We sell servo drives to builders of CNC drilling centres and have the motors made under contract.
We need a 750 W AC servo motor on the 80 mm frame for the machines' feed axes.

1. Mounting: 80 mm square face, 70 h7 pilot 3 mm high, four M6 socket screws on a 90 mm circle. Shaft 19 h6, standing out 40 mm, with a DIN 6885 A key 6 x 6 x 25 and an M6 thread 20 mm deep in its end.
2. Room: at most 130 mm behind the mounting face and 65 mm above the shaft's axis. Sides and underside stay within the 80 mm frame. At most 3.2 kg with cables.
3. Output: 2.39 N m rated at 3,000 rpm, 8.36 N m peak, 6,000 rpm at most. Our 220 V class amplifier gives up to 20.6 A rms for the peak.
4. Fast reversals: rotor inertia at most 0.7 x 10^-4 kg m2. The machine holds its own axes, so no brake is needed.
5. The shaft carries 392 N across, at the key's middle, together with 147 N along it, for 20,000 hours at 3,000 rpm.
6. Position: absolute, 24 bits a turn, with 16 bits of turns counted through power cuts. The amplifier supplies 5 V, a 3.6 V battery line and an RS-485 pair.
7. Coolant and chips all day, in a 40 C room: IP67 with the plugs mated.
8. Two cable tails, at least 250 mm free, ending in our round plugs: four poles for power, eight for signals. A damaged cable must be replaceable without touching the winding.
9. 50,000 a year, at a works cost of about 90 dollars.
10. The maker is an electric motor works. Coils must be wound by machine, and there is no soldering on its final assembly line.

## Design

**Torque within the frame**

Rated power is 2.39 N m x 314 rad/s = 750 W. The peak is three and a half times the rated torque, and the inertia limit keeps the rotor slim. Length and inertia pull against each other, so I settle the rotor first.

Torque grows with radius squared times length, inertia with radius to the fourth times length. I take magnets to a radius of 16.4 mm on a 52 mm core. As one steel cylinder that is about 0.34 kg and 0.46 x 10^-4 kg m2; the shaft's ends, balance rings, bearing rings and encoder disc bring it to about 0.64. A fatter rotor of 20 mm radius would need only 35 mm of core, but its cylinder alone rises to 0.68 and the total to about 0.86. That breaks the limit.

For the winding I choose twelve slots and ten poles, with one coil on each tooth. Distributed coils would overlap at the ends and need roughly 12 mm more at each end. The motor would then be about 144 mm long, against 130 allowed. With tooth coils the bobbins stand only 8 mm out of the core.

Each coil has 38 turns of 0.95 mm wire, four coils in series per phase. I estimate 0.51 N m per ampere with warm magnets, so rated torque takes 2.39 / 0.51 = 4.7 A rms. At 6,000 rpm the cold motor generates about 206 V between lines, still under 220 V. The field reaches 500 Hz at that speed, so the core is 0.35 mm electrical steel, insulated on both sides: 144 sheets.

Machine winding decides the core's shape. In a closed ring the nozzle must travel between neighbouring coils, and that room is lost to copper for good. Twelve loose teeth wind well, but have to be held round afterwards. I stamp each sheet round and lance its yoke behind every slot, leaving a 0.55 mm hinge at the rim. The bonded stack opens straight, is wound in layers and closes again. The shrink fit in the housing keeps it closed.

The magnets are 2.9 mm thick NdFeB on ten flat seats, bonded and wrapped in 0.2 mm glass tape. At 6,000 rpm a 4.3 g magnet pulls with 0.0043 x 628² x 0.015 = 25 N, or 0.12 MPa on its seat, which is little for its bond. Over the tape the rotor is 33.2 mm, in a bore of 34.1 mm: a gap of 0.45 mm a side.

**One casting from flange to seam**

An extruded tube with a separate front shield would need another joint, another seal and another fit between bearing and stator. At 50,000 a year a die-cast A380 housing pays for its die. Flange, bearing hub and stator bore are one piece, and the bore, rear register and bearing seat are turned in one chucking. This is where the cost aim decides the layout. Left square by the machining, the mounting face's outer edge could cut a fitter's hand, so it has a 0.5 mm bevel.

The stator is 0.1 mm larger than its 74 mm bore. Aluminium grows more than steel, so about half of that remains at 90 C: 0.05 / 74 x 71,000 = 48 MPa around a wall of about 2 mm, or 2.6 MPa on the core. At a friction of 0.1 that holds about 115 N m if the core is taken as rigid, far above 8.36.

Copper loss is 3 x 4.7² x 0.71 ohm = 47 W hot. I estimate 70 W in all. If the machine's plate carries off 1.4 W/K, the frame runs at 40 + 50 = 90 C.

**Holding the encoder's gap**

24 bits a turn calls for a fine optical track: 1,024 periods on a glass disc, interpolated. An encoder with its own bearings and coupling would add about 20 mm, and only 10 mm is spare. So the disc sits on the motor's shaft, 0.5 mm above the detector, and the motor's rear bearing must hold that gap.

The 6202 at the rear is therefore fixed both ways: a shoulder and a circlip on the shaft, a seat and a screwed retainer in the bracket. It stands 0.2 mm out of its seat, so the retainer clamps the bearing before it meets the metal. The 6004 in front floats against an 80 N wave washer, because the housing outgrows the shaft when warm. An O-ring in its bore keeps the outer ring from creeping.

The bearings' middles are 84 mm apart and the side load acts 35 mm ahead of the front one. That bearing carries 392 x 119 / 84 = 555 N; with a rating of 9.4 kN it lasts about 26,900 hours. The rear one carries 163 N across and 147 + 80 = 227 N along the axis, equivalent to about 475 N. At 7.7 kN that is about 23,700 hours.

The shaft is C45, with its seats ground; hardening of the seal land isn't in the model yet. Bending is about 17 MPa near the front bearing, or 51 if the circlip's groove triples it, and peak torque adds 6 in shear. C45 endures about 250 in alternating bending, so the standard 19 mm end has ample reserve. The disc's hub is drawn onto a 1:10 cone by an M4 screw, which leaves no play. An M5 thread in the hub takes a jacking screw for removal. The encoder stands on a PPS base with three small feet, because the bracket is hot and the chips are not to be. A two-pole magnet on the hub lets the electronics count turns on the battery.

**Coolant out, cables replaceable**

A lip seal runs in a die-cast carrier inside the pilot ring. O-rings close the carrier, the rear bracket and the cover. The cover is 1 mm pressed steel, cheaper than a third large casting, and its four screws lie outside its seal.

Soldering cable cores to the winding would break two of the brief's rules. Instead the coils are soldered to a ring-shaped circuit board during stator work, and that board carries a three-pole socket. The power cable's inner plug goes in through a window under a moulded cap; the earth core has its own screw on bare metal beside it. The signal wires pass ready plugged through the bracket's pad. Each cap presses a 2 mm gasket to 1.5 mm, and the cable's grommet is part of the gasket, so no joint lies between the two seals. A hard block on each jacket, pocketed in the cap, takes pull and twist.

**Assembly and service**

The wound stator is shrunk into the housing. The rotor goes into the rear bracket first. Then its output end, under a thin sleeve, enters the front bearing before the magnets reach the core, so they cannot snatch sideways. Four M4 screws close the seam. Seal carrier, encoder, harnesses, caps and cover follow. In service, the power cable comes out with its cap, its inner plug and the earth screw; the signal cable with its cap, the rear cover and its inner plug.

**Against the brief**

- Mounting and shaft: met, to the sizes given, except that the 19 h6 fit covers 36 of the 40 mm; the last 4 mm before the mounting face widen for the seal. Do your couplings and pulleys leave those 4 mm free?
- Room: met, 119.9 of 130 mm long over the label and 54.8 of 65 mm above the axis, without the free cables; sides and underside stay within the frame.
- Mass: met, 2.9 of 3.2 kg with cables and varnish.
- Rated torque: met by calculation at 4.7 A; the temperature behind it is to be tested on the machine's plate.
- Peak torque: not shown yet. At 20.6 A a 48 mm core would give 8.36 N m with magnets near 45 C, but only about 7.9 at 105 C. The 52 mm core gives 7.9 x 52 / 48 = 8.6 N m at 105 C; as that is barely enough, saturation is to be calculated and the peak is to be measured on a hot motor. If it falls short, the core must grow longer.
- Speed: 6,000 rpm under load is to be tested, from cold and on low mains, as the cold motor's 206 V leaves only 14 V of the 220. Mains 10% low give 198 V, so your amplifier must then weaken the field; can it? The winding's inductance is to be worked out first.
- Inertia: met, about 0.64 of 0.7 x 10^-4 kg m2. No brake is fitted.
- Shaft loads and life: met by calculation for bearing fatigue, the rear bearing being the shorter-lived with 23,700 hours against 20,000; the life of the bearings' grease and of the shaft seal near 90 C is to be tested.
- Position: resolution and turn count are to be tested, also with the shaft pulled outward: 147 N overcomes the washer's 80 N, and the disc then moves toward the detector by the rear bearing's end play. Seven wires provide for your 5 V, battery and RS-485 lines. The boards' circuits are not drawn here and must be checked first.
- IP67: to be tested, also after long soaking in your coolant; which is it?
- Cable tails: met, both over 280 mm, with plugs of four and eight poles, and replaceable without touching the winding. Which type are your plugs?
- Volume and the maker's limits: met. The processes suit 50,000 a year, the open core lets machines wind, and soldering ends before final assembly.
- Cost: not costed yet; that must be done against the 90 dollars before release. The single housing casting, the pressed cover and the encoder without bearings serve it.

Other weak spots stay open. The hub's jacking thread is only 2.2 mm long, under three turns; its strength must be worked out against the cone's grip. The signal connector is rated 105 C beside a frame near 90 C; if it measures too hot at rated load, a hotter-rated type must replace it.

design.py (build123d, millimetres) builds the pieces and their assembly, and ends with product, the parts list, where each made piece names the folder of its shop programs. Its other words: bodies: what moves as one, the first standing still; joins: how the copies of a body hold; joints: a tree, each at 0 in the pose drawn; cables: drawn only; order: each copy with the way it comes from, and how far; show: about six seconds of the product at work; stands: false if it is held, hung or bolted down; mounted: what a wall, door or bench holds; part_of: the larger machine; in_place: wound, tied or threaded where it sits; carries: the load of its use; yearly: how many are made in a year; spec: the ratings, loads, sizes and flows of such a product; drives: what moves each axis; tools: tool points with their payload. Part 1 of 2:

FILE: design.py
"""750 W AC servo motor, 80 mm flange: 12 slots, 10 poles, absolute optical encoder, no brake."""

import functools
from math import cos, radians, sin, sqrt, tan

from build123d import *


# Pieces are drawn in the motor's frame: Z runs along the shaft from the mounting face to the rear, Y is up.
UP = (Align.CENTER, Align.CENTER, Align.MIN)
DOWN = (Align.CENTER, Align.CENTER, Align.MAX)
PITCH = {2.5: 0.45, 3: 0.5, 4: 0.7, 5: 0.8, 6: 1.0}
CLEAR = {2.5: 2.9, 3: 3.4, 4: 4.5, 6: 6.6}
DRILL_POINT = 140
LEAD_IN = 0.3
STOCK = 0.6  # on the machined faces of die castings
PARTING_STOCK = 0.8  # on the face that carries the gate
CAST_R = 0.8

# Mounting face: servo frame 80, four M6 on PCD 90, pilot 70 h7, shaft 19 h6 with a DIN 6885 A key
FLANGE, FLANGE_T, FLANGE_R, FLANGE_BEVEL = 80, 8, 7, 0.5
BOLT_PCD, BOLT_SEAT_D = 90, 10.5
PILOT_D, PILOT_H, PILOT_BORE = 69.985, 3, 63
OUTPUT_D, OUTPUT_L = 18.994, 40
KEY_W, KEY_L, KEY_Z, KEY_FLOOR = 6, 25, -24.5, 6
KEYWAY_W, KEYWAY_L = 5.98, 25.2  # P9
END_THREAD, END_THREAD_L = 6, 20

# Body: four flats set like a pinwheel, with a relief at each corner
DRAFT = 0.5  # so that the castings leave their dies
BRACKET_DRAFT_Z = 4  # the rear bracket's draft counts from here, which leaves it 0.03 proud of the housing at the seam
TIE_SIDE, PLAIN_SIDE, WAIST_R = 26.6, 25.8, 39.7
EDGE_R, ROOT_R, FOOT_R = 2, 2, 1.5
SEAM_Z, EAR_Z, RIM_Z = 96, 111.5, 117
REAR_SIDE, REAR_WAIST_R = 16.7, 38
TIE_PCD, TIE_ANGLE, TIE_THREAD_L = 84, 58, 10

# Inside of the housing
RECESS_Z, FRONT_WALL_Z, HUB_D, HUB_Z = 0.5, 4.5, 48, 15.5
RIBS, RIB_T, RIB_Z = 6, 2.5, 13
BORE_DRAFT, CORE_DRAFT = 0.7, 3
POCKET_D, POCKET_PCD, POCKET_ANGLES, POCKET_Z = 5, 82, (58, 31), 15
STATOR_BORE, REGISTER_D, REGISTER_Z = 74, 74.4, 90
CARRIER_PCD, CARRIER_ANGLE, CARRIER_THREAD_L = 54, 90, 7
FRONT_ORING_D, ORING_CORD, ORING_SEAT, GROOVE_W = 42, 1.5, 1.15, 2
FRONT_ORING_ROOM = 46
CREEP_GROOVE_D, CREEP_GROOVE_Z = 44.5, 10.5  # its O-ring keeps the floating bearing from turning in the warm seat

# Sealed bearings 6004 and 6202 with C3 clearance (bore, outside, width), shaft seal DIN 3760
FRONT_BEARING, FRONT_BEARING_Z = (20, 42, 12), 4.5
REAR_BEARING, REAR_BEARING_Z = (15, 35, 11), 89
JOURNAL_PRESS, FRONT_SEAT_PLAY, REAR_SEAT_PRESS = 0.01, 0.012, 0.02  # k5, H6, N6
BEARING_NIP = 0.2  # the rear bearing stands so far out of its seat, so that the retainer clamps even the narrowest
SEAL, SEAL_Z = (20, 32, 5), -2.8
CARRIER_D, CARRIER_T, CARRIER_HUB_D, CARRIER_END_Z, CARRIER_LIP_D = 62, 1.8, 38, 3.2, 29
RETAINER_T, RETAINER_BORE, RETAINER_D, RETAINER_PCD, RETAINER_EAR_D = 1.5, 30, 41, 43, 8.4
RETAINER_THREAD_L = 5.5

# Shaft
LAND_D, LAND_Z, LAND_CONE = 19.95, -2.5, 1.5
COLLAR_D, CORE_SEAT_D, NECK_D = 25, 20.04, 19.6
STUB_D, STUB_TAPER, STUB_Z, SHAFT_END_Z = 9, 1 / 10, 102.5, 108.5
FRONT_CLIP, REAR_CLIP = (19, 1.2, 13.4), (14.3, 1, 10.2)  # DIN 471: groove, thickness, radius over the lugs
CLIP_PLAY, RELIEF_W, RELIEF_DEPTH = 0.1, 1.1, 0.2
TONGUE_W, TONGUE_FLOOR, TONGUE_PLAY = 3, 8.8, 0.06
HUB_THREAD_L = 8.5

# Stator with a chain core: it is stamped round, opened straight at its hinges, wound in layers, and closed again
STACK_Z, STACK_L, SHEET = 24.2, 52, 0.35
STACK_FACTOR = 0.97  # both cores are stacked to length; coat and glue take the rest
SHEETS = round(STACK_FACTOR * STACK_L / SHEET)
SHEET_PITCH = (STACK_L - SHEET) / (SHEETS - 1)
SLOTS, POLES, MAGNET_ROWS = 12, 10, 2
TOOTH_ANGLE, HALF_PITCH = 45, 180 / SLOTS
STATOR_D, STATOR_ID, YOKE_X = 74.1, 34.1, 32.3  # half of the shrink fit is left in a housing at 90 C
TOOTH_W, SHOE_X, SHOE_TIP_R, SLOT_MOUTH, PUNCH_R = 5.6, 18.5, 17.6, 2.6, 0.3
HINGE_W, HINGE_HOLE, LANCE_W, STACK_PEG_X, STACK_PEG_D = 0.55, 1, 0.02, 34.4, 2
FILM_T, LINER_OVER, LINER_LIP = 0.25, 2.2, 3
BOBBIN_WALL, BRIDGE_R, PEG_TAB_W = 1, 1, 2.4
BRIDGE_H = LINER_OVER + BRIDGE_R
BOBBIN_INNER, BOBBIN_OUTER = (9, 5.8), (16.8, 8)  # flanges: width, height
WIRE_D, COIL_BUILD, LEAD_Y, LEAD_H, LEAD_OVER = 0.95, 4, 3.5, 4.6, 0.4
LEAD_X = YOKE_X + BOBBIN_WALL / 2
SEPARATOR_W, SEPARATOR_L, SEPARATOR_R = 13, 66, 26
RING_D, RING_BORE, RING_T, COIL_HOLE, PHASE_HOLE = 71, 51, 1.6, 1.15, 1.7
RING_Z = STACK_Z + STACK_L + BOBBIN_OUTER[1]

# Rotor
CORE_D, CORE_BORE, MAGNET_SEAT = 29.2, 20.08, 13.5
MAGNET_W, MAGNET_L, MAGNET_R, BAND_T = 8.1, 25.7, 16.4, 0.2  # two rows leave 0.6 for the stack's scatter
BALANCE_D, BALANCE_BORE, BALANCE_T = 31, 20, 3

# Three-pole motor connector: the socket lies on the connection ring, the plug comes down through the housing
PHASE_PITCH = 4
PHASE_PINS = {"U": (PHASE_PITCH, 30.2), "V": (-PHASE_PITCH, 30.2), "W": (0, 27.3)}
PHASE_SOCKET, PHASE_SOCKET_Y, PHASE_SOCKET_FOOT = (13.6, 3.8, 5.3), 35.9, 0.5
PHASE_TAIL_D = 1.5
PHASE_PLUG, PHASE_NOSE = (13, 4, 5.1), (11.6, 2.4, 4.5)
PHASE_Z = RING_Z + RING_T + PHASE_SOCKET_FOOT + PHASE_SOCKET[1] / 2

# Rear bracket and cover
RIM_W, RIM_R, COVER_T, COVER_GAP, BLEND_R = 1, 0.4, 1, 0.2, 0.6
COVER_Z = RIM_Z - COVER_T
COVER_PCD, COVER_ANGLE = 78, 30
COVER_THREAD_L, GROOVE_STOCK = 5.4, 0.25
COVER_ORING, COVER_GROOVE = (67, 2), (69.1, 2.5, 1.5)  # bore and cord; mean diameter, width and depth
DOME_FOOT_R, DOME_FOOT_BEND, DOME_CROWN_BEND, DOME_SLOPE = 33.8, 2, 3.6, 60
DOME_H = (DOME_FOOT_BEND + DOME_CROWN_BEND) * (1 - cos(radians(DOME_SLOPE)))
PAD_W, PAD_X, PAD_Y, PAD_END_Z = 27, -2.5, 41.2, 116.5
SPIGOT_D, SPIGOT_BORE, SPIGOT_Z = 74.37, 69, 91.5
REAR_ORING_D, GROOVE_Z = 72, 94
WALL_Z, WALL_TAPER, ENCODER_Z, ENCODER_ROOM_D, SHOULDER_D = 99, 0.6, 101.5, 65, 30
BRACKET_POCKET_Z, SMALL_POCKET_D, PAD_POCKET_Z, PAD_POCKET = 107, 2.8, 108.5, (-13.8, 37.7)
LOBE_POCKET_PCD, LOBE_POCKET_ANGLE, LOBE_POCKET_Z = 79.5, 65, 104
BOSS_D, ENCODER_BOSS_Z = 7, 96

# Cable caps, drawn upright on their own base. Each stands on the metal with its skirt, and its gasket lies in the rebate behind that.
CAP_WALL, CAP_DRAFT, CAP_R, CAP_EDGE_R, CAP_NOTCH_R, CAP_POST_R, CAP_SCREW_H = 2, 2, 1.5, 0.6, 3.3, 2.9, 10.1
SKIRT_W, REBATE_H, GASKET_T, GASKET_PLAY, GROMMET_SQUEEZE = 0.8, 1.5, 2, 0.1, 0.25
CAP_RIB_T, ANCHOR_PLAY = 1.2, 0.1
LIMITER, SEALING_WASHER = (3.5, 2.7, 10), (5.2, 2.5, 1)
POWER_CAP, POWER_CAP_Z, POWER_SEAT_Y = (23.4, 27.4, 15.8), 79.5, 39
POWER_SCREWS = [(-8.2, -4.5), (8.2, -4.5)]
POWER_WAY, POWER_WAY_SIZE, POWER_OPENING = (0, POWER_CAP_Z - PHASE_Z), (14, 5), (17.6, 20.4)
EARTH_SCREW, EARTH_BARREL, LUG_D, LUG_T, BARREL_D, BARREL_H = (6, 1.6), (2, -1), 6, 0.6, 3, 4
ENCODER_CAP, ENCODER_CAP_Z, ENCODER_CHAMFER = (24, 18, 12.8), 107, 2.5
ENCODER_SCREWS, ENCODER_THREAD_L = [(-8.5, -5.4), (8.5, 5.4)], 4.4
SNOUT, SNOUT_ANGLE, SNOUT_W = (-10, 7), 135, 10
ENCODER_WAY, ENCODER_WAY_SIZE, WAY_DRAFT, LINING_T, LINING_H = (-PAD_X, -2.5), (13.8, 6.3), 1.2, 0.8, 10
POWER_CABLE_D, ENCODER_CABLE_D = 7.5, 5.5
CORE_WIRE_D, SIGNAL_WIRE_D = 1.6, 0.8
# Where a cable enters: the place on the cap's face with Y outward, the height of its axis, the radius and depth of the arch
# that the gasket's grommet fills, and the width and thickness of the anchor block behind it
POWER_ENTRY = dict(at=Pos(0, POWER_CAP[1] / 2), cable=POWER_CABLE_D, height=7.8, arch=5.4, wall=2.4, anchor=(19, 3.2), roof=POWER_CAP[2] - CAP_WALL)
ENCODER_ENTRY = dict(at=Pos(*SNOUT) * Rot(0, 0, SNOUT_ANGLE - 90), cable=ENCODER_CABLE_D, height=6.2, arch=3.6, wall=4.2, anchor=(10, 2.4),
                     roof=ENCODER_CAP[2] - CAP_WALL)

# Encoder
ENCODER_PCD, ENCODER_ANGLE, EAR_D = 55, 30, 6.6
FOOT_H, BASE_T, BASE_BORE, BASE_SPIGOT_H = 1, 2, 23, 2.2
DUST_RING_D, DUST_RING_BORE, DUST_RING_H = 50, 47.2, 9
BASE_TOP_Z = ENCODER_Z + FOOT_H + BASE_T
MAIN_BOARD_Z, MAIN_BOARD_T, MAIN_BOARD_BORE = BASE_TOP_Z + DUST_RING_H, 1.2, 9
DETECTOR_T, DETECTOR_D, DETECTOR_BORE = 0.8, 44.4, 21.2
DETECTOR_TOP_Z, SOCKET_Z = BASE_TOP_Z + DETECTOR_T, MAIN_BOARD_Z + MAIN_BOARD_T
TRACK, SENSOR_H, SENSOR_GAP = (-14.5, 0), 0.9, 0.5  # optical radius and height of the iC-PN3324
DISC_D, DISC_BORE, DISC_T = 33.2, 14.2, 1  # the bore leaves room to centre the tracks on the hub's cone before the glue sets
DISC_Z = DETECTOR_TOP_Z + SENSOR_H + SENSOR_GAP
ENCODER_HUB_D, HUB_FLANGE_D, HUB_DRAW, TURN_MAGNET_D, TURN_MAGNET_T = 14, 19, 0.5, 18, 3.5
HUB_END_Z = DISC_Z + DISC_T + TURN_MAGNET_T
HUB_JACK_THREAD = 5  # the M4 screw passes through it; an M5 screw in its place pushes the hub off the cone
PEG_D, BASE_PEGS, RING_PEGS = 1.5, [(-13, -13), (14, 12)], [(-13.8, 18.6), (13.8, -18.6)]
LINK, LINK_PINS, LINK_PITCH, LINK_HOLE_D = (0, -20.3), 6, 1.27, 0.65
LINK_W, LINK_SOCKET_H, LINK_HEADER_H, LINK_PIN_D, LINK_CONTACT_D, LINK_TAIL, LINK_ENTRY = 2.1, 4.3, 2, 0.56, 0.9, 0.8, 2.6
LINK_PIN_Z = DETECTOR_TOP_Z + LINK_SOCKET_H - LINK_ENTRY
LED_D, LED_H, LED_FLANGE, LED_PITCH, LED_HOLE_D = 4.7, 5.2, (5.4, 0.5), 2.54, 0.7  # TO-46 can with a collimating lens
HOLDER_W, HOLDER_T = 7.4, 3
SOCKET, SOCKET_PINS, SOCKET_PITCH, SOCKET_SIZE = (0, 18), 7, 1.25, (10.5, 4.2, 3.4)  # Molex PicoBlade
WIRE_PLUG_IN, WIRE_PLUG_OUT = 3, 1

LABEL_T, WARNING_LABEL, RATING_LABEL, RATING_LABEL_Z = 0.1, (42, 25), (45, 35), 50
ENCODER_PLUG = dict(face=(-20.3, -39.2), heading=130, shell=15, collar=19.2, length=43)
POWER_PLUG = dict(face=(-90, 23), heading=90, shell=18.5, collar=23, length=52)
SIGNAL_PIN_D, SIGNAL_PIN_PCD, POWER_PIN_D, POWER_PIN_PCD = 1, 7, 2.2, 9.2
SPRING_WASHER = {2.5: (5.1, 0.6), 3: (5.6, 1), 4: (7, 1)}  # outside, thickness as pressed flat


def polar(radius, angle):
    return radius * cos(radians(angle)), radius * sin(radians(angle))


def pattern(pcd, count, angle):
    return [polar(pcd / 2, angle + 360 / count * k) for k in range(count)]


def slope(length, angle):
    return length * tan(radians(angle))


def level(z):
    return Plane.XY.offset(z)


def facing_front(z):
    """For holes that are drilled from the shaft's side."""
    return Plane(origin=(0, 0, z), x_dir=(1, 0, 0), z_dir=(0, 0, -1))


def on_top(x, y, z):
    """A cap's frame: upright on the body, with its Y toward the flange."""
    return Plane(origin=(x, y, z), x_dir=(1, 0, 0), z_dir=(0, 1, 0))


def half_section(points):
    """A face of (radius, z) points, to be revolved about Z; a third number rounds that corner."""
    with BuildSketch(Plane.XZ) as section:
        Polygon(*[point[:2] for point in points], align=None)
        for r, z, radius in (point for point in points if len(point) == 3):
            fillet(section.vertices().sort_by_distance((r, z, 0))[0], radius)
    return section.sketch


def smooth(part, edge):
    """Whether the two faces at that edge run into each other without a crease."""
    a, b = [face.normal_at(edge @ 0.5) for face in part.faces() if edge in face.edges()]
    return a.get_angle(b) < 1


def drill_depth(thread, length):
    return length + 3 * PITCH[thread]


def tapped_hole(thread, length):
    """A blind tapped hole with the drill's run-out and point, from the origin down."""
    core, depth = (thread - PITCH[thread]) / 2, drill_depth(thread, length)
    with BuildPart() as hole:
        revolve(half_section([(0, 0), (thread / 2, 0), (thread / 2, -length), (core, -length), (core, -depth),
                              (0, -depth - slope(core, 90 - DRILL_POINT / 2))]), Axis.Z)
    return hole.part


POWER_SEAT = on_top(0, POWER_SEAT_Y, POWER_CAP_Z)
ENCODER_SEAT = on_top(PAD_X, PAD_Y, ENCODER_CAP_Z)
BOLTS = pattern(BOLT_PCD, 4, 45)
TIES = pattern(TIE_PCD, 4, TIE_ANGLE)
POCKETS = [xy for angle in POCKET_ANGLES for xy in pattern(POCKET_PCD, 4, angle)]
BRACKET_POCKETS = [(POCKET_D, BRACKET_POCKET_Z, pattern(POCKET_PCD, 4, COVER_ANGLE)), (SMALL_POCKET_D, PAD_POCKET_Z, [PAD_POCKET]),
                   (SMALL_POCKET_D, LOBE_POCKET_Z, pattern(LOBE_POCKET_PCD, 4, LOBE_POCKET_ANGLE))]
COVER_SCREWS = pattern(COVER_PCD, 4, COVER_ANGLE)
CARRIER_SCREWS = pattern(CARRIER_PCD, 3, CARRIER_ANGLE)
RETAINER_SCREWS = pattern(RETAINER_PCD, 3, 0)
STACK_SCREWS = pattern(ENCODER_PCD, 3, ENCODER_ANGLE)
TEETH = [TOOTH_ANGLE + 360 / SLOTS * k for k in range(SLOTS)]
LINK_HOLES = [(LINK[0] + LINK_PITCH * (k - (LINK_PINS - 1) / 2), LINK[1]) for k in range(LINK_PINS)]
POWER_PINS = pattern(POWER_PIN_PCD, 4, 45)
SIGNAL_PINS = [(0, 0), *pattern(SIGNAL_PIN_PCD, 7, 90)]
LED_HOLES = [(TRACK[0], TRACK[1] + side * LED_PITCH / 2) for side in (1, -1)]


# ---------------------------------------------------------------- housing

def corner_relief(z):
    """What is cut from the top right corner of the square body at z."""
    inset = slope(z, DRAFT)
    with BuildSketch(level(z)) as relief:
        with Locations((TIE_SIDE - inset, PLAIN_SIDE - inset)):
            Rectangle(20, 20, align=(Align.MIN, Align.MIN))
        Circle(WAIST_R - inset, mode=Mode.SUBTRACT)
        fillet(relief.vertices().sort_by_distance((0, 0, 0))[:2], ROOT_R)
    return relief.sketch


FRONT_SEAT_R = (FRONT_BEARING[1] + FRONT_SEAT_PLAY) / 2


@functools.cache
def housing_casting():
    front, rear = -PARTING_STOCK, SEAM_Z + STOCK
    with BuildPart() as relief:
        extrude(corner_relief(FLANGE_T), SEAM_Z, taper=-DRAFT)
        fillet(relief.edges().group_by(Axis.Z)[0], FOOT_R)
    mouth = STATOR_BORE / 2 - 0.3
    wall, hub = mouth - slope(rear - RIB_Z, BORE_DRAFT), HUB_D / 2 + slope(HUB_Z - RIB_Z, CORE_DRAFT)
    with BuildPart() as bays:  # between the ribs and screw bosses that tie the bearing hub to the wall
        with BuildSketch(level(RIB_Z)) as outline:
            Circle(wall)
            Circle(hub, mode=Mode.SUBTRACT)
            with PolarLocations((wall + hub) / 2, RIBS, CARRIER_ANGLE):
                Rectangle(wall, RIB_T, mode=Mode.SUBTRACT)
            with Locations(CARRIER_SCREWS):
                Circle(BOSS_D / 2, mode=Mode.SUBTRACT)
            fillet(outline.vertices(), FOOT_R)
        extrude(amount=FRONT_WALL_Z - RIB_Z, taper=CORE_DRAFT)
        fillet(bays.edges().group_by(Axis.Z)[0], CAST_R)
    with BuildPart() as casting:
        with BuildSketch(level(front)):
            side = FLANGE - 2 * slope(front, DRAFT)
            RectangleRounded(side, side, FLANGE_R)
        extrude(amount=rear - front, taper=DRAFT)
        with PolarLocations(0, 4):
            add(relief.part, mode=Mode.SUBTRACT)
        fillet([e for e in casting.edges() if e.bounding_box().size.Z > SEAM_Z / 2
                and max(abs(e.center().X), abs(e.center().Y)) > FLANGE / 2 - 1], EDGE_R)
        revolve(half_section([(0, rear), (mouth, rear), (wall, RIB_Z), (hub, RIB_Z), (HUB_D / 2, HUB_Z), (0, HUB_Z)]), Axis.Z, mode=Mode.SUBTRACT)
        add(bays.part, mode=Mode.SUBTRACT)
        nose, inner, outer = -PILOT_H - STOCK, PILOT_BORE / 2 - STOCK, PILOT_D / 2 + STOCK
        revolve(half_section([(inner - 1, 0), (inner - 1, nose), (outer - 0.2, nose), (outer, front, CAST_R), (outer + 2, front), (outer, 0)]), Axis.Z)
        core, recess = FRONT_SEAT_R - 0.4, RECESS_Z - STOCK
        revolve(half_section([(0, nose), (inner + 0.2, nose), (inner, recess, CAST_R), (core, recess), (core - slope(HUB_Z, 2), HUB_Z), (0, HUB_Z)]),
                Axis.Z, mode=Mode.SUBTRACT)
        with Locations([(x, y, front) for x, y in BOLTS]):
            Cone(CLEAR[6] / 2 - 0.4, CLEAR[6] / 2 - 0.9, FLANGE_T - front, align=UP, mode=Mode.SUBTRACT)
        with Locations([(x, y, FLANGE_T) for x, y in BOLTS]):  # flat seats for ISO 4762 M6 heads
            Cone(BOLT_SEAT_D / 2 - 0.05, BOLT_SEAT_D / 2, FOOT_R, align=UP, mode=Mode.SUBTRACT)
        with Locations([(x, y, front) for x, y in POCKETS]):  # cored where the lobes meet the flange
            Cone(POCKET_D / 2, POCKET_D / 2 - 0.7, POCKET_Z - front, align=UP, mode=Mode.SUBTRACT)
    return casting.part


HOUSING_FACE = [(FLANGE, 0), (PILOT_D / 2, 0), (PILOT_D / 2, -PILOT_H + 0.5), (PILOT_D / 2 - 0.5, -PILOT_H), (PILOT_BORE / 2, -PILOT_H)]
HOUSING_FRONT_BORE = [(PILOT_BORE / 2, -PILOT_H), (PILOT_BORE / 2, RECESS_Z), (FRONT_ORING_ROOM / 2, RECESS_Z),
                      (FRONT_ORING_ROOM / 2, RECESS_Z + ORING_SEAT), (FRONT_SEAT_R + LEAD_IN, RECESS_Z + ORING_SEAT),
                      (FRONT_SEAT_R, RECESS_Z + ORING_SEAT + LEAD_IN)]
HOUSING_REAR_BORE = [(REGISTER_D / 2 + 0.35, SEAM_Z), (REGISTER_D / 2, SEAM_Z - 0.8), (REGISTER_D / 2, REGISTER_Z),
                     (STATOR_BORE / 2, REGISTER_Z - 0.8), (STATOR_BORE / 2, STACK_Z), (STATOR_BORE / 2 - 3, STACK_Z)]
POWER_FLAT = (POWER_CAP[0] + 0.6, POWER_CAP[1] + 0.6, 2.1)


def make_housing():
    with BuildPart() as housing:
        add(housing_casting())
        revolve(half_section([*HOUSING_FACE, *HOUSING_FRONT_BORE[1:], (FRONT_SEAT_R, HUB_Z), (0, HUB_Z), (0, -10), (FLANGE, -10)]), Axis.Z, mode=Mode.SUBTRACT)
        chamfer(housing.faces().filter_by(Plane.XY).sort_by(Axis.Z)[1].outer_wire().edges(), FLANGE_BEVEL)  # spares the fitter's hand
        with Locations((0, 0, CREEP_GROOVE_Z)):
            Cylinder(CREEP_GROOVE_D / 2, GROOVE_W, mode=Mode.SUBTRACT)
        revolve(half_section([(FLANGE, SEAM_Z), *HOUSING_REAR_BORE, (0, STACK_Z), (0, RIM_Z), (FLANGE, RIM_Z)]), Axis.Z, mode=Mode.SUBTRACT)
        with Locations(BOLTS):
            Cylinder(CLEAR[6] / 2, FLANGE_T, align=UP, mode=Mode.SUBTRACT)
        with Locations(level(SEAM_Z)), Locations(TIES):
            add(tapped_hole(4, TIE_THREAD_L), mode=Mode.SUBTRACT)
        with Locations([facing_front(RECESS_Z).shift_origin((x, y, RECESS_Z)) for x, y in CARRIER_SCREWS]):
            add(tapped_hole(3, CARRIER_THREAD_L), mode=Mode.SUBTRACT)
        with BuildSketch(POWER_SEAT):  # bare flat for the cap and the earth lug
            RectangleRounded(*POWER_FLAT)
        extrude(amount=2, mode=Mode.SUBTRACT)
        with BuildSketch(POWER_SEAT):
            with Locations(POWER_WAY):
                SlotOverall(*POWER_WAY_SIZE)
            with Locations(POWER_SCREWS):
                Circle(2.5 / 2)
            with Locations(EARTH_SCREW):
                Circle(3 / 2)
        extrude(amount=-6, mode=Mode.SUBTRACT)
    return housing.part


CARRIER_FRONT_Z = RECESS_Z - CARRIER_T
CARRIER_SPIGOT_R = FRONT_BEARING[1] / 2 - 0.02
CARRIER_BACK = [(CARRIER_D, RECESS_Z), (CARRIER_SPIGOT_R, RECESS_Z), (CARRIER_SPIGOT_R, CARRIER_END_Z - LEAD_IN),
                (CARRIER_SPIGOT_R - LEAD_IN, CARRIER_END_Z), (0, CARRIER_END_Z)]
CARRIER_BORE = [(SEAL[1] / 2 + LEAD_IN, -PILOT_H), (SEAL[1] / 2, -PILOT_H + 0.8), (SEAL[1] / 2, SEAL_Z + SEAL[2]),
                (CARRIER_LIP_D / 2, SEAL_Z + SEAL[2]), (CARRIER_LIP_D / 2, CARRIER_END_Z + 1)]


@functools.cache
def carrier_casting():
    back, end, hub, spigot = RECESS_Z + PARTING_STOCK, CARRIER_END_Z + STOCK, CARRIER_HUB_D / 2, CARRIER_SPIGOT_R + STOCK
    seat, lip = SEAL[1] / 2 - 0.4, CARRIER_LIP_D / 2 - 0.4
    with BuildPart() as casting:
        revolve(half_section([(seat, -PILOT_H), (hub, -PILOT_H), (hub + 1, CARRIER_FRONT_Z, CAST_R), (CARRIER_D / 2 - 0.2, CARRIER_FRONT_Z),
                              (CARRIER_D / 2, back), (spigot, back, CAST_R), (spigot - 0.2, end), (lip, end), (lip - 0.2, SEAL_Z + SEAL[2] - STOCK),
                              (seat - 0.4, SEAL_Z + SEAL[2] - STOCK, CAST_R)]), Axis.Z)
    return casting.part


def make_seal_carrier():
    with BuildPart() as carrier:
        add(carrier_casting())
        revolve(half_section([*CARRIER_BACK, (0, 10), (CARRIER_D, 10)]), Axis.Z, mode=Mode.SUBTRACT)
        revolve(half_section([*CARRIER_BORE, (0, CARRIER_END_Z + 1), (0, -PILOT_H)]), Axis.Z, mode=Mode.SUBTRACT)
        with Locations(CARRIER_SCREWS):
            Hole(CLEAR[3] / 2)
    return carrier.part


# ---------------------------------------------------------------- rear bracket and cover

def pinwheel(inset, tie_side, waist, corner_r):
    """The body's outline, so far inside its size at the mounting face."""
    half, tie, plain, r = FLANGE / 2 - inset, tie_side - inset, PLAIN_SIDE - inset, waist - inset
    with BuildSketch() as outline:
        Circle(r)
        with BuildSketch(mode=Mode.PRIVATE) as lobe:
            Polygon((-plain, 0), (tie, 0), (tie, half), (-plain, half), align=None)
        with PolarLocations(0, 4):
            add(lobe.sketch)
        on_flat = lambda v: max(abs(v.X), abs(v.Y)) > half - 0.01
        corners = outline.vertices()
        fillet([v for v in corners if on_flat(v)], corner_r)
        fillet([v for v in outline.vertices() if abs(sqrt(v.X**2 + v.Y**2) - r) < 0.001], ROOT_R + inset)
    return outline.sketch


def rear_outline(inset, corner_r):
    return pinwheel(slope(RIM_Z - BRACKET_DRAFT_Z, DRAFT) + inset, REAR_SIDE, REAR_WAIST_R, corner_r)


REAR_SEAT_R, REAR_SEAT_Z = (REAR_BEARING[1] - REAR_SEAT_PRESS) / 2, REAR_BEARING_Z + REAR_BEARING[2]
HUB_FACE_Z = REAR_BEARING_Z + BEARING_NIP


def encoder_way(length=2 * LINING_H):
    """Cored through the pad, wide enough to pass the harness with its plug on."""
    with BuildPart() as way:
        with BuildSketch(ENCODER_SEAT.offset(-LINING_H - 1)):
            with Locations(ENCODER_WAY):
                SlotOverall(*ENCODER_WAY_SIZE)
        extrude(amount=length, taper=-WAY_DRAFT)
    return way.part


def cover_groove(stock=0, draft=0):
    diameter, width, depth = COVER_GROOVE
    with BuildPart() as groove:
        with BuildSketch(level(COVER_Z)):
            Circle((diameter + width) / 2 - stock)
            Circle((diameter - width) / 2 + stock, mode=Mode.SUBTRACT)
        extrude(amount=stock - depth, taper=draft)
    return groove.part


@functools.cache
def bracket_casting():
    parting, nose, hub_z = SEAM_Z - PARTING_STOCK, SPIGOT_Z - STOCK, HUB_FACE_Z - STOCK
    spigot, bore, hub = SPIGOT_D / 2 + STOCK, SPIGOT_BORE / 2, RETAINER_D / 2
    seat, shoulder, seat_z = REAR_BEARING[1] / 2 - 0.4, SHOULDER_D / 2 - 0.4, REAR_SEAT_Z - STOCK
    with BuildPart() as winding_room:
        revolve(half_section([(hub, hub_z), (bore, hub_z), (bore - 0.3, WALL_Z + WALL_TAPER, CAST_R), (hub + 0.5, WALL_Z, CAST_R)]), Axis.Z)
    with BuildPart() as encoder_room:
        with Locations((0, 0, ENCODER_Z)):
            Cone(ENCODER_ROOM_D / 2 - 0.4, ENCODER_ROOM_D / 2, COVER_Z - ENCODER_Z, align=UP)
        fillet(encoder_room.edges().filter_by(GeomType.CIRCLE).sort_by(Axis.Z)[0], CAST_R)
    with BuildPart() as casting:
        with Locations((0, 0, EAR_Z)):
            Box(FLANGE + 10, FLANGE + 10, EAR_Z, align=DOWN)
        extrude(level(EAR_Z) * pinwheel(slope(EAR_Z - BRACKET_DRAFT_Z, DRAFT), REAR_SIDE, REAR_WAIST_R, EDGE_R - slope(EAR_Z - parting, DRAFT)), RIM_Z - EAR_Z, taper=DRAFT)
        fillet(casting.faces().filter_by(Plane.XY).sort_by(Axis.Z)[1].inner_wires()[0].edges(), BLEND_R)
        extrude(level(parting) * pinwheel(slope(parting - BRACKET_DRAFT_Z, DRAFT), TIE_SIDE, WAIST_R, EDGE_R), RIM_Z - parting, taper=DRAFT, mode=Mode.INTERSECT)
        fillet(casting.edges().group_by(Axis.Z)[-1], RIM_R)
        with BuildSketch(level(parting)):  # pad of the encoder cap
            with Locations((PAD_X, PAD_Y + PARTING_STOCK)):
                Rectangle(PAD_W + 0.4, 6, align=(Align.CENTER, Align.MAX))
        extrude(amount=PAD_END_Z - parting, taper=1.2)
        fillet([e for e in casting.edges(Select.LAST) if e.length > EAR_Z - SEAM_Z and e.center().Y < FLANGE / 2 and e.bounding_box().size.X < 1
                and abs(e.center().X - PAD_X) < PAD_W / 2 + 1], BLEND_R)
        extrude(level(COVER_Z) * rear_outline(RIM_W + 0.1, 1), COVER_T, taper=-3, mode=Mode.SUBTRACT)
        revolve(half_section([(0, hub_z), (hub + 1, hub_z), (hub + 1, nose), (spigot - 0.2, nose), (spigot, parting, CAST_R),
                              (spigot + 1, parting), (spigot, SEAM_Z), (0, SEAM_Z)]), Axis.Z)
        add(winding_room.part, mode=Mode.SUBTRACT)
        for places, face_z in ((RETAINER_SCREWS, hub_z), (STACK_SCREWS, ENCODER_BOSS_Z)):
            with Locations([(x, y, face_z) for x, y in places]):
                Cone(BOSS_D / 2, BOSS_D / 2 + slope(WALL_Z + 1 - face_z, 3), WALL_Z + 1 - face_z, align=UP)
        add([encoder_room.part, encoder_way(), cover_groove(GROOVE_STOCK, CORE_DRAFT)], mode=Mode.SUBTRACT)
        revolve(half_section([(0, hub_z), (seat, hub_z), (seat - 0.5, seat_z, CAST_R), (shoulder, seat_z), (shoulder - 0.2, ENCODER_Z), (0, ENCODER_Z)]),
                Axis.Z, mode=Mode.SUBTRACT)
        for diameter, floor, places in BRACKET_POCKETS:  # cored under the cover's screws, the pad and the lobes
            with Locations([(x, y, parting) for x, y in places]):
                Cone(diameter / 2, diameter / 2 - 0.5, floor - parting, align=UP, mode=Mode.SUBTRACT)
        with Locations([(x, y, parting) for x, y in TIES]):
            Cone(CLEAR[4] / 2 - 0.2, CLEAR[4] / 2 - 0.9, EAR_Z - parting, align=UP, mode=Mode.SUBTRACT)
    return casting.part


BRACKET_FACE = [(FLANGE, SEAM_Z), (SPIGOT_D / 2, SEAM_Z), (SPIGOT_D / 2, SPIGOT_Z + 0.6), (SPIGOT_D / 2 - LEAD_IN, SPIGOT_Z), (SPIGOT_BORE / 2 - 1, SPIGOT_Z)]
BRACKET_BORE = [(RETAINER_PCD / 2 + BOSS_D, HUB_FACE_Z), (REAR_SEAT_R + LEAD_IN, HUB_FACE_Z), (REAR_SEAT_R, HUB_FACE_Z + LEAD_IN),
                (REAR_SEAT_R, REAR_SEAT_Z), (SHOULDER_D / 2, REAR_SEAT_Z), (SHOULDER_D / 2, ENCODER_Z + 1)]


def make_rear_bracket():
    with BuildPart() as bracket:
        add(bracket_casting())
        revolve(half_section([*BRACKET_FACE, *BRACKET_BORE, (0, ENCODER_Z + 1), (0, RING_Z), (FLANGE, RING_Z)]), Axis.Z, mode=Mode.SUBTRACT)
        with BuildSketch(level(GROOVE_Z)):  # O-ring groove
            Circle(FLANGE / 2)
            Circle(REAR_ORING_D / 2, mode=Mode.SUBTRACT)
        extrude(amount=GROOVE_W / 2, both=True, mode=Mode.SUBTRACT)
        with Locations([(x, y, SEAM_Z) for x, y in TIES]):
            Cylinder(CLEAR[4] / 2, EAR_Z - SEAM_Z, align=UP, mode=Mode.SUBTRACT)
        with Locations(level(COVER_Z)), Locations(COVER_SCREWS):
            add(tapped_hole(2.5, COVER_THREAD_L), mode=Mode.SUBTRACT)
        with Locations([facing_front(HUB_FACE_Z).shift_origin((x, y, HUB_FACE_Z)) for x, y in RETAINER_SCREWS]):
            add(tapped_hole(3, RETAINER_THREAD_L), mode=Mode.SUBTRACT)
        with Locations(STACK_SCREWS):
            Cylinder(2.5 / 2, ENCODER_Z, align=UP, mode=Mode.SUBTRACT)
        add(cover_groove(), mode=Mode.SUBTRACT)
        with Locations(ENCODER_SEAT):
            Box(2 * PAD_W, PAD_W, 3, align=UP, mode=Mode.SUBTRACT)
            with Locations(ENCODER_SCREWS):
                add(tapped_hole(2.5, ENCODER_THREAD_L), mode=Mode.SUBTRACT)
    return bracket.part


def dome_line(offset, reach):
    """The pressed cover's section from the axis out to reach, so far outside its mid-thickness."""
    z = COVER_Z + COVER_T / 2 + offset
    crown_r = DOME_FOOT_R - (DOME_FOOT_BEND + DOME_CROWN_BEND) * sin(radians(DOME_SLOPE))
    with BuildLine() as line:
        Line((0, z + DOME_H), (crown_r, z + DOME_H))
        crown = JernArc((crown_r, z + DOME_H), (1, 0), DOME_CROWN_BEND + offset, -DOME_SLOPE)
        foot = JernArc(crown @ 1, crown % 1, DOME_FOOT_BEND - offset, DOME_SLOPE)
        Line(foot @ 1, (reach, z))
    return line.line


def cover_outline():
    return rear_outline(RIM_W + COVER_GAP, 1.2)


def make_rear_cover():
    with BuildPart() as cover:
        with BuildSketch(Plane.XZ):
            with BuildLine():
                add([dome_line(side * COVER_T / 2, FLANGE) for side in (1, -1)])
                Line((0, COVER_Z + DOME_H), (0, RIM_Z + DOME_H))
                Line((FLANGE, COVER_Z), (FLANGE, RIM_Z))
            make_face()
        revolve(axis=Axis.Z)
        extrude(level(COVER_Z - 1) * cover_outline(), 10, mode=Mode.INTERSECT)
        with Locations([(x, y, RIM_Z) for x, y in COVER_SCREWS]):
            Hole(CLEAR[2.5] / 2)
    return cover.part


def eared_ring(diameter, bore, ears, ear_d, hole_d):
    with BuildSketch() as ring:
        Circle(diameter / 2)
        with Locations(ears):
            Circle(ear_d / 2)
        fillet([v for v in ring.vertices() if min((Vector(v) - Vector(ear)).length for ear in ears) < ear_d / 2 + 0.01
                and abs(Vector(v).length - diameter / 2) < 0.001], 2)
        Circle(bore / 2, mode=Mode.SUBTRACT)
        with Locations(ears):
            Circle(hole_d / 2, mode=Mode.SUBTRACT)
    return ring.sketch


def make_bearing_retainer():
    with BuildPart() as retainer:
        extrude(eared_ring(RETAINER_D, RETAINER_BORE, RETAINER_SCREWS, RETAINER_EAR_D, CLEAR[3]), RETAINER_T)
    return retainer.part


def make_label(size):
    with BuildPart() as label:
        with BuildSketch():
            RectangleRounded(*size, 1.5)
        extrude(amount=LABEL_T)
    return label.part


# ---------------------------------------------------------------- cable caps

def power_cap_outline():
    with BuildSketch() as outline:
        RectangleRounded(*POWER_CAP[:2], CAP_R)
    return outline.sketch


def encoder_cap_outline():
    w, l = ENCODER_CAP[0] / 2, ENCODER_CAP[1] / 2
    left, right = [(ENCODER_ENTRY["at"] * Pos(side * SNOUT_W / 2, 0)).position for side in (-1, 1)]
    way = Vector(*polar(1, SNOUT_ANGLE))
    with BuildSketch() as outline:
        Polygon((-w, -l), (w - ENCODER_CHAMFER, -l), (w, ENCODER_CHAMFER - l), (w, l), (right.X - way.X / way.Y * (right.Y - l), l),
                (right.X, right.Y), (left.X, left.Y), (-w, left.Y - way.Y / way.X * (left.X + w)), align=None)
        fillet([v for v in outline.vertices() if v.Y < 0 or v.X > 0], CAP_R)
        fillet([v for v in outline.vertices() if min((Vector(v) - c).length for c in (left, right)) < 0.01], 1.1)
    return outline.sketch


def screw_bay(x, y, radius, corner):
    """A U that opens to the cap's side, or a rounded square that opens to its corner."""
    with BuildSketch() as bay:
        with Locations((x + (10 - radius) * x / abs(x), y + (10 - radius) * y / abs(y) * corner)):
            RectangleRounded(20, 20 if corner else 2 * radius, radius - 0.3)
    return bay.sketch


def inside_of(outline, width):
    with BuildSketch() as smaller:
        add(outline)
        offset(amount=-width, kind=Kind.INTERSECTION)
    return smaller.sketch


def entry_plane(entry):
    """On the cap's face, with Z along the cable and outward."""
    return Plane(entry["at"] * Pos(0, 0, entry["height"]) * Rot(-90, 0, 0))


def entry_depth(entry):
    """From the cap's face to the back of the anchor block's pocket."""
    return entry["wall"] + entry["anchor"][1] + 2 * ANCHOR_PLAY


def arch(entry, depth, squeeze=0):
    """The cable's notch in the wall, open toward the motor."""
    radius, height = entry["arch"] + squeeze, entry["height"]
    (x, y), foot = polar(radius, CAP_DRAFT), radius / cos(radians(CAP_DRAFT)) + slope(height, CAP_DRAFT)
    with BuildPart() as notch:
        with BuildSketch(Plane(entry["at"] * Rot(90, 0, 0))):
            Polygon((-foot, 0), (foot, 0), (x, height + y), (-x, height + y), align=None)
            with Locations((0, height)):
                Circle(radius)
        extrude(amount=depth)
    return notch.part


def anchor_block(entry, play=0):
    """From the pressed gasket up to the cap's roof."""
    width, thickness = entry["anchor"]
    with BuildPart() as block:
        with BuildSketch(Plane(entry["at"] * Pos(0, -entry["wall"] - ANCHOR_PLAY - thickness / 2, REBATE_H))):
            RectangleRounded(width + 2 * play, thickness + 2 * play, CAP_EDGE_R + play)
        extrude(amount=entry["roof"] - REBATE_H, taper=CAP_DRAFT)
    return block.part


def cap_room(outline, inside, entry, screws, corner, ribs=()):
    """The hollow under a cap: the wires' room, clear of screw posts and ribs; then a throat, the anchor's pocket and the arch; below, the rebate."""
    with BuildPart() as notch:
        add(arch(entry, entry["wall"] + 1))
        extrude(outline, entry["roof"], taper=CAP_DRAFT, mode=Mode.INTERSECT)
    with BuildPart() as room:
        with BuildSketch():
            add(inside)
            split(bisect_by=entry_plane(entry).offset(-entry_depth(entry) - CAP_RIB_T), keep=Keep.BOTTOM)
        extrude(amount=entry["roof"], taper=CAP_DRAFT)
        for x, y in screws:
            extrude(screw_bay(x, y, CAP_POST_R, corner), entry["roof"], taper=-1, mode=Mode.SUBTRACT)
            extrude(level(CAP_SCREW_H - CAP_WALL) * screw_bay(x, y, CAP_NOTCH_R + CAP_WALL - 0.3, corner), entry["roof"], taper=-1, mode=Mode.SUBTRACT)
        for rib in ribs:
            extrude(level(GASKET_T + GASKET_PLAY) * rib, entry["roof"], taper=-1, mode=Mode.SUBTRACT)
        with BuildSketch(Plane(entry["at"] * Pos(0, -entry_depth(entry) - CAP_RIB_T / 2))):
            Rectangle(entry["cable"] + 0.5, 3 * CAP_RIB_T)
        extrude(amount=entry["roof"], taper=1)
        add([anchor_block(entry, ANCHOR_PLAY), notch.part])
        extrude(inside_of(outline, SKIRT_W), REBATE_H)
    return room.part


def power_cap_room():
    with BuildSketch() as inside:
        RectangleRounded(POWER_CAP[0] - 2 * CAP_WALL, POWER_CAP[1] - 2 * CAP_WALL, 1)
    over_plug = [Pos(side * PHASE_PITCH / 2, POWER_WAY[1]) * Rectangle(CAP_RIB_T, PHASE_PLUG[1], align=(Align.CENTER, Align.MAX)) for side in (1, -1)]
    return cap_room(power_cap_outline(), inside.sketch, POWER_ENTRY, POWER_SCREWS, False, over_plug)


def encoder_cap_room():
    with BuildSketch() as inside:
        Rectangle(ENCODER_CAP[0] - 2 * CAP_WALL, ENCODER_CAP[1] - 2 * CAP_WALL)
        chamfer(inside.vertices().group_by(Axis.Y)[0].sort_by(Axis.X)[-1], ENCODER_CHAMFER - 1)
    return cap_room(encoder_cap_outline(), inside.sketch, ENCODER_ENTRY, ENCODER_SCREWS, True)


def make_cap(outline, room, height, screws, corner):
    with BuildPart() as cap:
        extrude(outline, height, taper=CAP_DRAFT)
        for x, y in screws:
            extrude(level(CAP_SCREW_H) * screw_bay(x, y, CAP_NOTCH_R, corner), height, taper=-CAP_DRAFT, mode=Mode.SUBTRACT)
        upright = [e for e in cap.edges() if abs(e.bounding_box().min.Z - CAP_SCREW_H) < 0.01 and e.bounding_box().max.Z > height - 0.01]
        fillet([e for e in upright if not smooth(cap.part, e)], 1.5 * CAP_EDGE_R)
        fillet(cap.edges().group_by(Axis.Z)[-1], CAP_EDGE_R)
        add(room, mode=Mode.SUBTRACT)
        with Locations(screws):
            Cone(LIMITER[0] / 2 + 0.05, LIMITER[0] / 2 + 0.15, CAP_SCREW_H, align=UP, mode=Mode.SUBTRACT)
    return cap.part


def make_power_cap():
    return make_cap(power_cap_outline(), power_cap_room(), POWER_CAP[2], POWER_SCREWS, False)


def make_encoder_cap():
    return make_cap(encoder_cap_outline(), encoder_cap_room(), ENCODER_CAP[2], ENCODER_SCREWS, True)


def gasket_blank(outline, entry, screws):
    """Gasket and grommet in one piece, so that no joint lies between the two seals. It is threaded on as the harness is made."""
    with BuildPart() as gasket:
        add(arch(entry, entry["wall"], GROMMET_SQUEEZE))
        extrude(outline, entry["roof"], taper=CAP_DRAFT, mode=Mode.INTERSECT)
        extrude(inside_of(outline, SKIRT_W + GASKET_PLAY), GASKET_T)
        with Locations([(x, y, GASKET_T) for x, y in screws]):
            Hole(LIMITER[0] / 2)
        with Locations(entry_plane(entry)):
            Hole(entry["cable"] / 2)
    return gasket.part


def make_power_gasket():
    with BuildPart() as gasket:
        add(gasket_blank(power_cap_outline(), POWER_ENTRY, POWER_SCREWS))
        with BuildSketch():
            RectangleRounded(*POWER_OPENING, 2)
            add([screw_bay(x, y, CAP_POST_R, False) for x, y in POWER_SCREWS], mode=Mode.SUBTRACT)
            with Locations(POWER_WAY):
                SlotOverall(*POWER_WAY_SIZE)
            with Locations(EARTH_SCREW):
                Circle(LUG_D / 2 + GASKET_PLAY)
        extrude(amount=GASKET_T, mode=Mode.SUBTRACT)
    return gasket.part


def lining(inset, length):
    with BuildPart() as tube:
        with BuildSketch(level(-LINING_H)):
            with Locations(ENCODER_WAY):
                SlotOverall(*[size - 2 * inset for size in ENCODER_WAY_SIZE])
        extrude(amount=length, taper=-WAY_DRAFT)
    return tube.part


def make_encoder_gasket():
    """Its lining keeps the wires off the metal."""
    with BuildPart() as gasket:
        add([gasket_blank(encoder_cap_outline(), ENCODER_ENTRY, ENCODER_SCREWS), lining(0, LINING_H)])
        add(lining(LINING_T, LINING_H + GASKET_T), mode=Mode.SUBTRACT)
    return gasket.part


# ---------------------------------------------------------------- stator

def beside_slot(radius, distance):
    """A point beside the tooth that lies along X: so far out on the slot's middle line, and so far from it."""
    return tuple(Vector(radius, -distance).rotate(Axis.Z, HALF_PITCH))[:2]


def slot_side(x, distance):
    """The same, by its place along the tooth."""
    return x, slope(x, HALF_PITCH) - distance / cos(radians(HALF_PITCH))


def stator_slot():
    """The slot beside the tooth that lies along X: mouth, shoe, flank and yoke."""
    side = [beside_slot(STATOR_ID / 2 - 1, SLOT_MOUTH / 2), beside_slot(SHOE_TIP_R, SLOT_MOUTH / 2), (SHOE_X, TOOTH_W / 2), (YOKE_X, TOOTH_W / 2)]
    other = [tuple(Vector(x, -y).rotate(Axis.Z, 2 * HALF_PITCH))[:2] for x, y in reversed(side)]
    with BuildSketch() as slot:
        Polygon(*side, slot_side(YOKE_X, 0), *other, align=None)
        fillet([v for v in slot.vertices() if SHOE_X < Vector(v).length < YOKE_X + 1], PUNCH_R)
    return slot.sketch


HINGE_R = (STATOR_D - HINGE_HOLE) / 2 - HINGE_W
HINGE_ANGLES = [angle + HALF_PITCH for angle in TEETH]
HINGES = [polar(HINGE_R, angle) for angle in HINGE_ANGLES]
LANCE = (YOKE_X, HINGE_R - HINGE_HOLE / 4)  # from the slot into the hinge's hole
STACK_PEGS = [polar(STACK_PEG_X, angle) for angle in TEETH]


def make_stator_lamination():
    """The yoke is lanced behind each slot, up to a hinge at the rim. One hinge of the bonded stack is broken to open the chain."""
    with BuildPart() as lamination:
        with BuildSketch():
            Circle(STATOR_D / 2)
            Circle(STATOR_ID / 2, mode=Mode.SUBTRACT)
            with PolarLocations(0, SLOTS, TOOTH_ANGLE):
                add(stator_slot(), mode=Mode.SUBTRACT)
            with Locations(STACK_PEGS):
                Circle(STACK_PEG_D / 2, mode=Mode.SUBTRACT)
            with Locations(HINGES):
                Circle(HINGE_HOLE / 2, mode=Mode.SUBTRACT)
            with PolarLocations(sum(LANCE) / 2, SLOTS, HINGE_ANGLES[0]):
                Rectangle(LANCE[1] - LANCE[0], LANCE_W, mode=Mode.SUBTRACT)
        extrude(amount=SHEET)
    return lamination.part


LINER_L = STACK_L + 2 * LINER_OVER
LINER_CORNERS = [slot_side(SHOE_X, FILM_T / 2), (SHOE_X, TOOTH_W / 2), (YOKE_X, TOOTH_W / 2), slot_side(YOKE_X, FILM_T / 2)]

def make_slot_liner():
    """One unbroken sheet between coil and iron. It stands out at both ends, and its lips close over the coil against the separator."""
    inner, outer = Vector(LINER_CORNERS[0]), Vector(LINER_CORNERS[-1])
    with BuildPart() as liner:
        with BuildSketch() as section:
            Polygon(*LINER_CORNERS, align=None)
            fillet(section.vertices(), 2 * FILM_T)
            offset(amount=-FILM_T, mode=Mode.SUBTRACT)
            with Locations((inner + outer) / 2):
                Rectangle((outer - inner).length - 2 * LINER_LIP, 4 * FILM_T, rotation=HALF_PITCH, mode=Mode.SUBTRACT)
        extrude(amount=LINER_L / 2, both=True)
    return liner.part


def bridge_core():
    with BuildPart() as core:
        with BuildSketch():
            with Locations(((SHOE_X + YOKE_X) / 2, 0)):
                RectangleRounded(YOKE_X - SHOE_X - BOBBIN_WALL, TOOTH_W - 2 * BOBBIN_WALL, 0.5)
        extrude(amount=BRIDGE_H - BOBBIN_WALL, taper=CAP_DRAFT)
    return core.part


def make_bobbin_half():
    """On the end of the tooth that lies along X. Its bridge carries the wire over the liners' ends; its slits place the two leads."""
    with BuildPart() as bobbin:
        with BuildSketch(Plane.YZ.offset(SHOE_X - BOBBIN_WALL / 2)) as bridge:
            Rectangle(TOOTH_W, BRIDGE_H, align=(Align.CENTER, Align.MIN))
            fillet(bridge.vertices().group_by(Axis.Y)[-1], BRIDGE_R)
        extrude(amount=YOKE_X - SHOE_X + BOBBIN_WALL)
        for x, (width, height) in ((SHOE_X - BOBBIN_WALL / 2, BOBBIN_INNER), (LEAD_X, BOBBIN_OUTER)):
            with BuildSketch():
                with Locations((x, 0)):
                    Rectangle(BOBBIN_WALL, width)
            extrude(amount=height, taper=DRAFT)
        with Locations((STACK_PEG_X, 0)):
            Box(STACK_PEG_X - LEAD_X, PEG_TAB_W, BOBBIN_WALL, align=(Align.MAX, Align.CENTER, Align.MIN))
            Cylinder(PEG_TAB_W / 2, BOBBIN_WALL, align=UP)
            Cylinder(STACK_PEG_D / 2 - 0.05, STACK_PEG_D, align=DOWN)
        with BuildSketch(level(LEAD_H - WIRE_D / 2)):
            with Locations((LEAD_X, LEAD_Y), (LEAD_X, -LEAD_Y)):
                Rectangle(2 * BOBBIN_WALL, WIRE_D + 0.1)
        extrude(amount=BOBBIN_OUTER[1], taper=-1, mode=Mode.SUBTRACT)
        add(bridge_core(), mode=Mode.SUBTRACT)
    return bobbin.part


def make_coil():
    """38 turns in four layers of 13, 11, 9 and 5, as the room that they fill, with the wire's two ends.
    From their clockwise lead, coils 1, 3, 6, 8, 10 and 11 are wound one way round the tooth, and the other six the other way."""
    start, end = SHOE_X + FILM_T, YOKE_X - FILM_T
    width, length, radius = TOOTH_W + 2 * FILM_T, STACK_L + 2 * BRIDGE_H, BRIDGE_R + FILM_T
    build = slot_side(start, 1.5 * FILM_T)[1] - width / 2
    with BuildPart() as coil:
        with BuildSketch(Plane.YZ.offset(start)):
            RectangleRounded(width + 2 * build, length + 2 * build, radius + build)
        extrude(amount=end - start, taper=-HALF_PITCH)
        with BuildSketch(Plane.YZ):
            RectangleRounded(width + 2 * COIL_BUILD, length + 2 * COIL_BUILD, radius + COIL_BUILD)
            RectangleRounded(width, length, radius, mode=Mode.SUBTRACT)
        extrude(amount=YOKE_X, mode=Mode.INTERSECT)
        fillet([e for face in coil.faces().filter_by(Axis.X) for e in face.edges()], WIRE_D / 2)
        for y in (LEAD_Y, -LEAD_Y):
            with Locations((LEAD_X, y, STACK_L / 2 + LEAD_H)):
                Box(3 * WIRE_D, WIRE_D, WIRE_D, align=(Align.MAX, Align.CENTER, Align.CENTER))
                Cylinder(WIRE_D / 2, BOBBIN_OUTER[1] - LEAD_H + RING_T + LEAD_OVER, align=UP)
    return coil.part


def make_phase_separator():
    with BuildPart() as separator:
        with BuildSketch():
            RectangleRounded(SEPARATOR_W, SEPARATOR_L, 1)
        extrude(amount=FILM_T)
    return separator.part


def coil_leads(tooth):
    """Where that coil's two ends pass the connection ring, clockwise one first."""
    return [tuple(Vector(LEAD_X, side * LEAD_Y).rotate(Axis.Z, TEETH[tooth]))[:2] for side in (-1, 1)]


def make_connection_ring():
    with BuildPart() as ring:
        Cylinder(RING_D / 2, RING_T, align=UP)
        Hole(RING_BORE / 2)
        with Locations([lead for tooth in range(SLOTS) for lead in coil_leads(tooth)]):
            Hole(COIL_HOLE / 2)
        with Locations(*PHASE_PINS.values()):
            Hole(PHASE_HOLE / 2)
    return ring.part


# ---------------------------------------------------------------- rotor

FRONT_JOURNAL_R, REAR_JOURNAL_R = (FRONT_BEARING[0] + JOURNAL_PRESS) / 2, (REAR_BEARING[0] + JOURNAL_PRESS) / 2
COLLAR_Z, CORE_Z, NECK_Z = FRONT_BEARING_Z + FRONT_BEARING[2], STACK_Z - BALANCE_T, STACK_Z + STACK_L + BALANCE_T + 1
JOURNAL_Z = FRONT_BEARING_Z - FRONT_CLIP[1] / 2


def on_cone(z):
    """A point of the cone that centres the encoder's hub without play."""
    return (STUB_D - STUB_TAPER * (z - STUB_Z)) / 2, z


SHAFT_FRONT = [(OUTPUT_D / 2 - 0.5, -OUTPUT_L), (OUTPUT_D / 2, -OUTPUT_L + 0.5), (OUTPUT_D / 2, LAND_Z - LAND_CONE), (LAND_D / 2, LAND_Z),
               (LAND_D / 2, JOURNAL_Z - 0.5), (FRONT_JOURNAL_R, JOURNAL_Z), (FRONT_JOURNAL_R, COLLAR_Z),
               (COLLAR_D / 2 - LEAD_IN, COLLAR_Z), (COLLAR_D / 2, COLLAR_Z + LEAD_IN)]
SHAFT_REAR = [(on_cone(SHAFT_END_Z)[0] - LEAD_IN, SHAFT_END_Z), on_cone(SHAFT_END_Z - LEAD_IN), on_cone(STUB_Z), (REAR_JOURNAL_R - LEAD_IN, STUB_Z),
              (REAR_JOURNAL_R, STUB_Z - LEAD_IN), (REAR_JOURNAL_R, REAR_BEARING_Z), (NECK_D / 2, REAR_BEARING_Z), (NECK_D / 2, NECK_Z + 1),
              (CORE_SEAT_D / 2, NECK_Z), (CORE_SEAT_D / 2, CORE_Z), (COLLAR_D / 2, CORE_Z)]
# Grooves for the circlips and the grinding wheel's run-out: diameter, from, to
FRONT_GROOVES = [(FRONT_CLIP[0], FRONT_BEARING_Z - FRONT_CLIP[1] - CLIP_PLAY, FRONT_BEARING_Z),
                 (FRONT_BEARING[0] - 2 * RELIEF_DEPTH, COLLAR_Z - RELIEF_W, COLLAR_Z)]
REAR_GROOVES = [(REAR_CLIP[0], REAR_SEAT_Z, REAR_SEAT_Z + REAR_CLIP[1] + CLIP_PLAY),
                (REAR_BEARING[0] - 2 * RELIEF_DEPTH, REAR_BEARING_Z, REAR_BEARING_Z + RELIEF_W)]
TONGUE_WAY_Z = (STACK_Z - TONGUE_W / 2, REAR_BEARING_Z + TONGUE_W)


def make_shaft():
    with BuildPart() as shaft:
        revolve(half_section([(0, -OUTPUT_L), *SHAFT_FRONT, *reversed(SHAFT_REAR), (0, SHAFT_END_Z)]), Axis.Z)
        for diameter, start, end in FRONT_GROOVES + REAR_GROOVES:
            revolve(half_section([(diameter / 2, start), (COLLAR_D, start), (COLLAR_D, end), (diameter / 2, end)]), Axis.Z, mode=Mode.SUBTRACT)
        with BuildSketch(on_top(0, KEY_FLOOR, KEY_Z)):
            SlotOverall(KEYWAY_L, KEYWAY_W, rotation=90)
        extrude(amount=KEY_W, mode=Mode.SUBTRACT)
        with BuildSketch(on_top(0, TONGUE_FLOOR, sum(TONGUE_WAY_Z) / 2)):  # takes the laminations' tongues
            SlotOverall(TONGUE_WAY_Z[1] - TONGUE_WAY_Z[0], TONGUE_W, rotation=90)
        extrude(amount=TONGUE_W, mode=Mode.SUBTRACT)
        with Locations(facing_front(-OUTPUT_L)):
            add(tapped_hole(END_THREAD, END_THREAD_L), mode=Mode.SUBTRACT)
        with Locations(level(SHAFT_END_Z)):
            add(tapped_hole(4, HUB_THREAD_L), mode=Mode.SUBTRACT)
    return shaft.part


def make_rotor_lamination():
    with BuildPart() as lamination:
        with BuildSketch():
            Circle(CORE_D / 2)
            with PolarLocations(MAGNET_SEAT, POLES, 90):
                Rectangle(3, MAGNET_W + 0.1, align=(Align.MIN, Align.CENTER), mode=Mode.SUBTRACT)
            Circle(CORE_BORE / 2, mode=Mode.SUBTRACT)
            with Locations((0, TONGUE_FLOOR + 0.1)):
                Rectangle(TONGUE_W - TONGUE_PLAY, 3, align=(Align.CENTER, Align.MIN))
        extrude(amount=SHEET)
    return lamination.part


def make_magnet():
    with BuildPart() as magnet:
        with BuildSketch():
            Circle(MAGNET_R)
            with Locations((MAGNET_SEAT, 0)):
                Rectangle(MAGNET_R, MAGNET_W, align=(Align.MIN, Align.CENTER), mode=Mode.INTERSECT)
        extrude(amount=MAGNET_L)
    return magnet.part


def make_ring(diameter, bore, height):
    with BuildPart() as ring:
        Cylinder(diameter / 2, height, align=UP)
        Hole(bore / 2)
    return ring.part


def make_balance_ring():
    with BuildPart() as ring:
        add(make_ring(BALANCE_D, BALANCE_BORE, BALANCE_T))
        chamfer(ring.edges().filter_by(GeomType.CIRCLE).group_by(Axis.Z)[0], LEAD_IN)
    return ring.part


# ---------------------------------------------------------------- encoder

HUB_START_Z = STUB_Z + HUB_DRAW
HUB_OUTSIDE = [(ENCODER_HUB_D / 2 - LEAD_IN, HUB_END_Z), (ENCODER_HUB_D / 2, HUB_END_Z - LEAD_IN), (ENCODER_HUB_D / 2, DISC_Z),
               (HUB_FLANGE_D / 2, DISC_Z), (HUB_FLANGE_D / 2, DISC_Z - 1), (ENCODER_HUB_D / 2, DISC_Z - 1), (ENCODER_HUB_D / 2, HUB_START_Z)]
HUB_BORE = [(on_cone(HUB_START_Z)[0] + LEAD_IN, HUB_START_Z), on_cone(HUB_START_Z + LEAD_IN), on_cone(SHAFT_END_Z + HUB_DRAW),
            (HUB_JACK_THREAD / 2, SHAFT_END_Z + HUB_DRAW)]
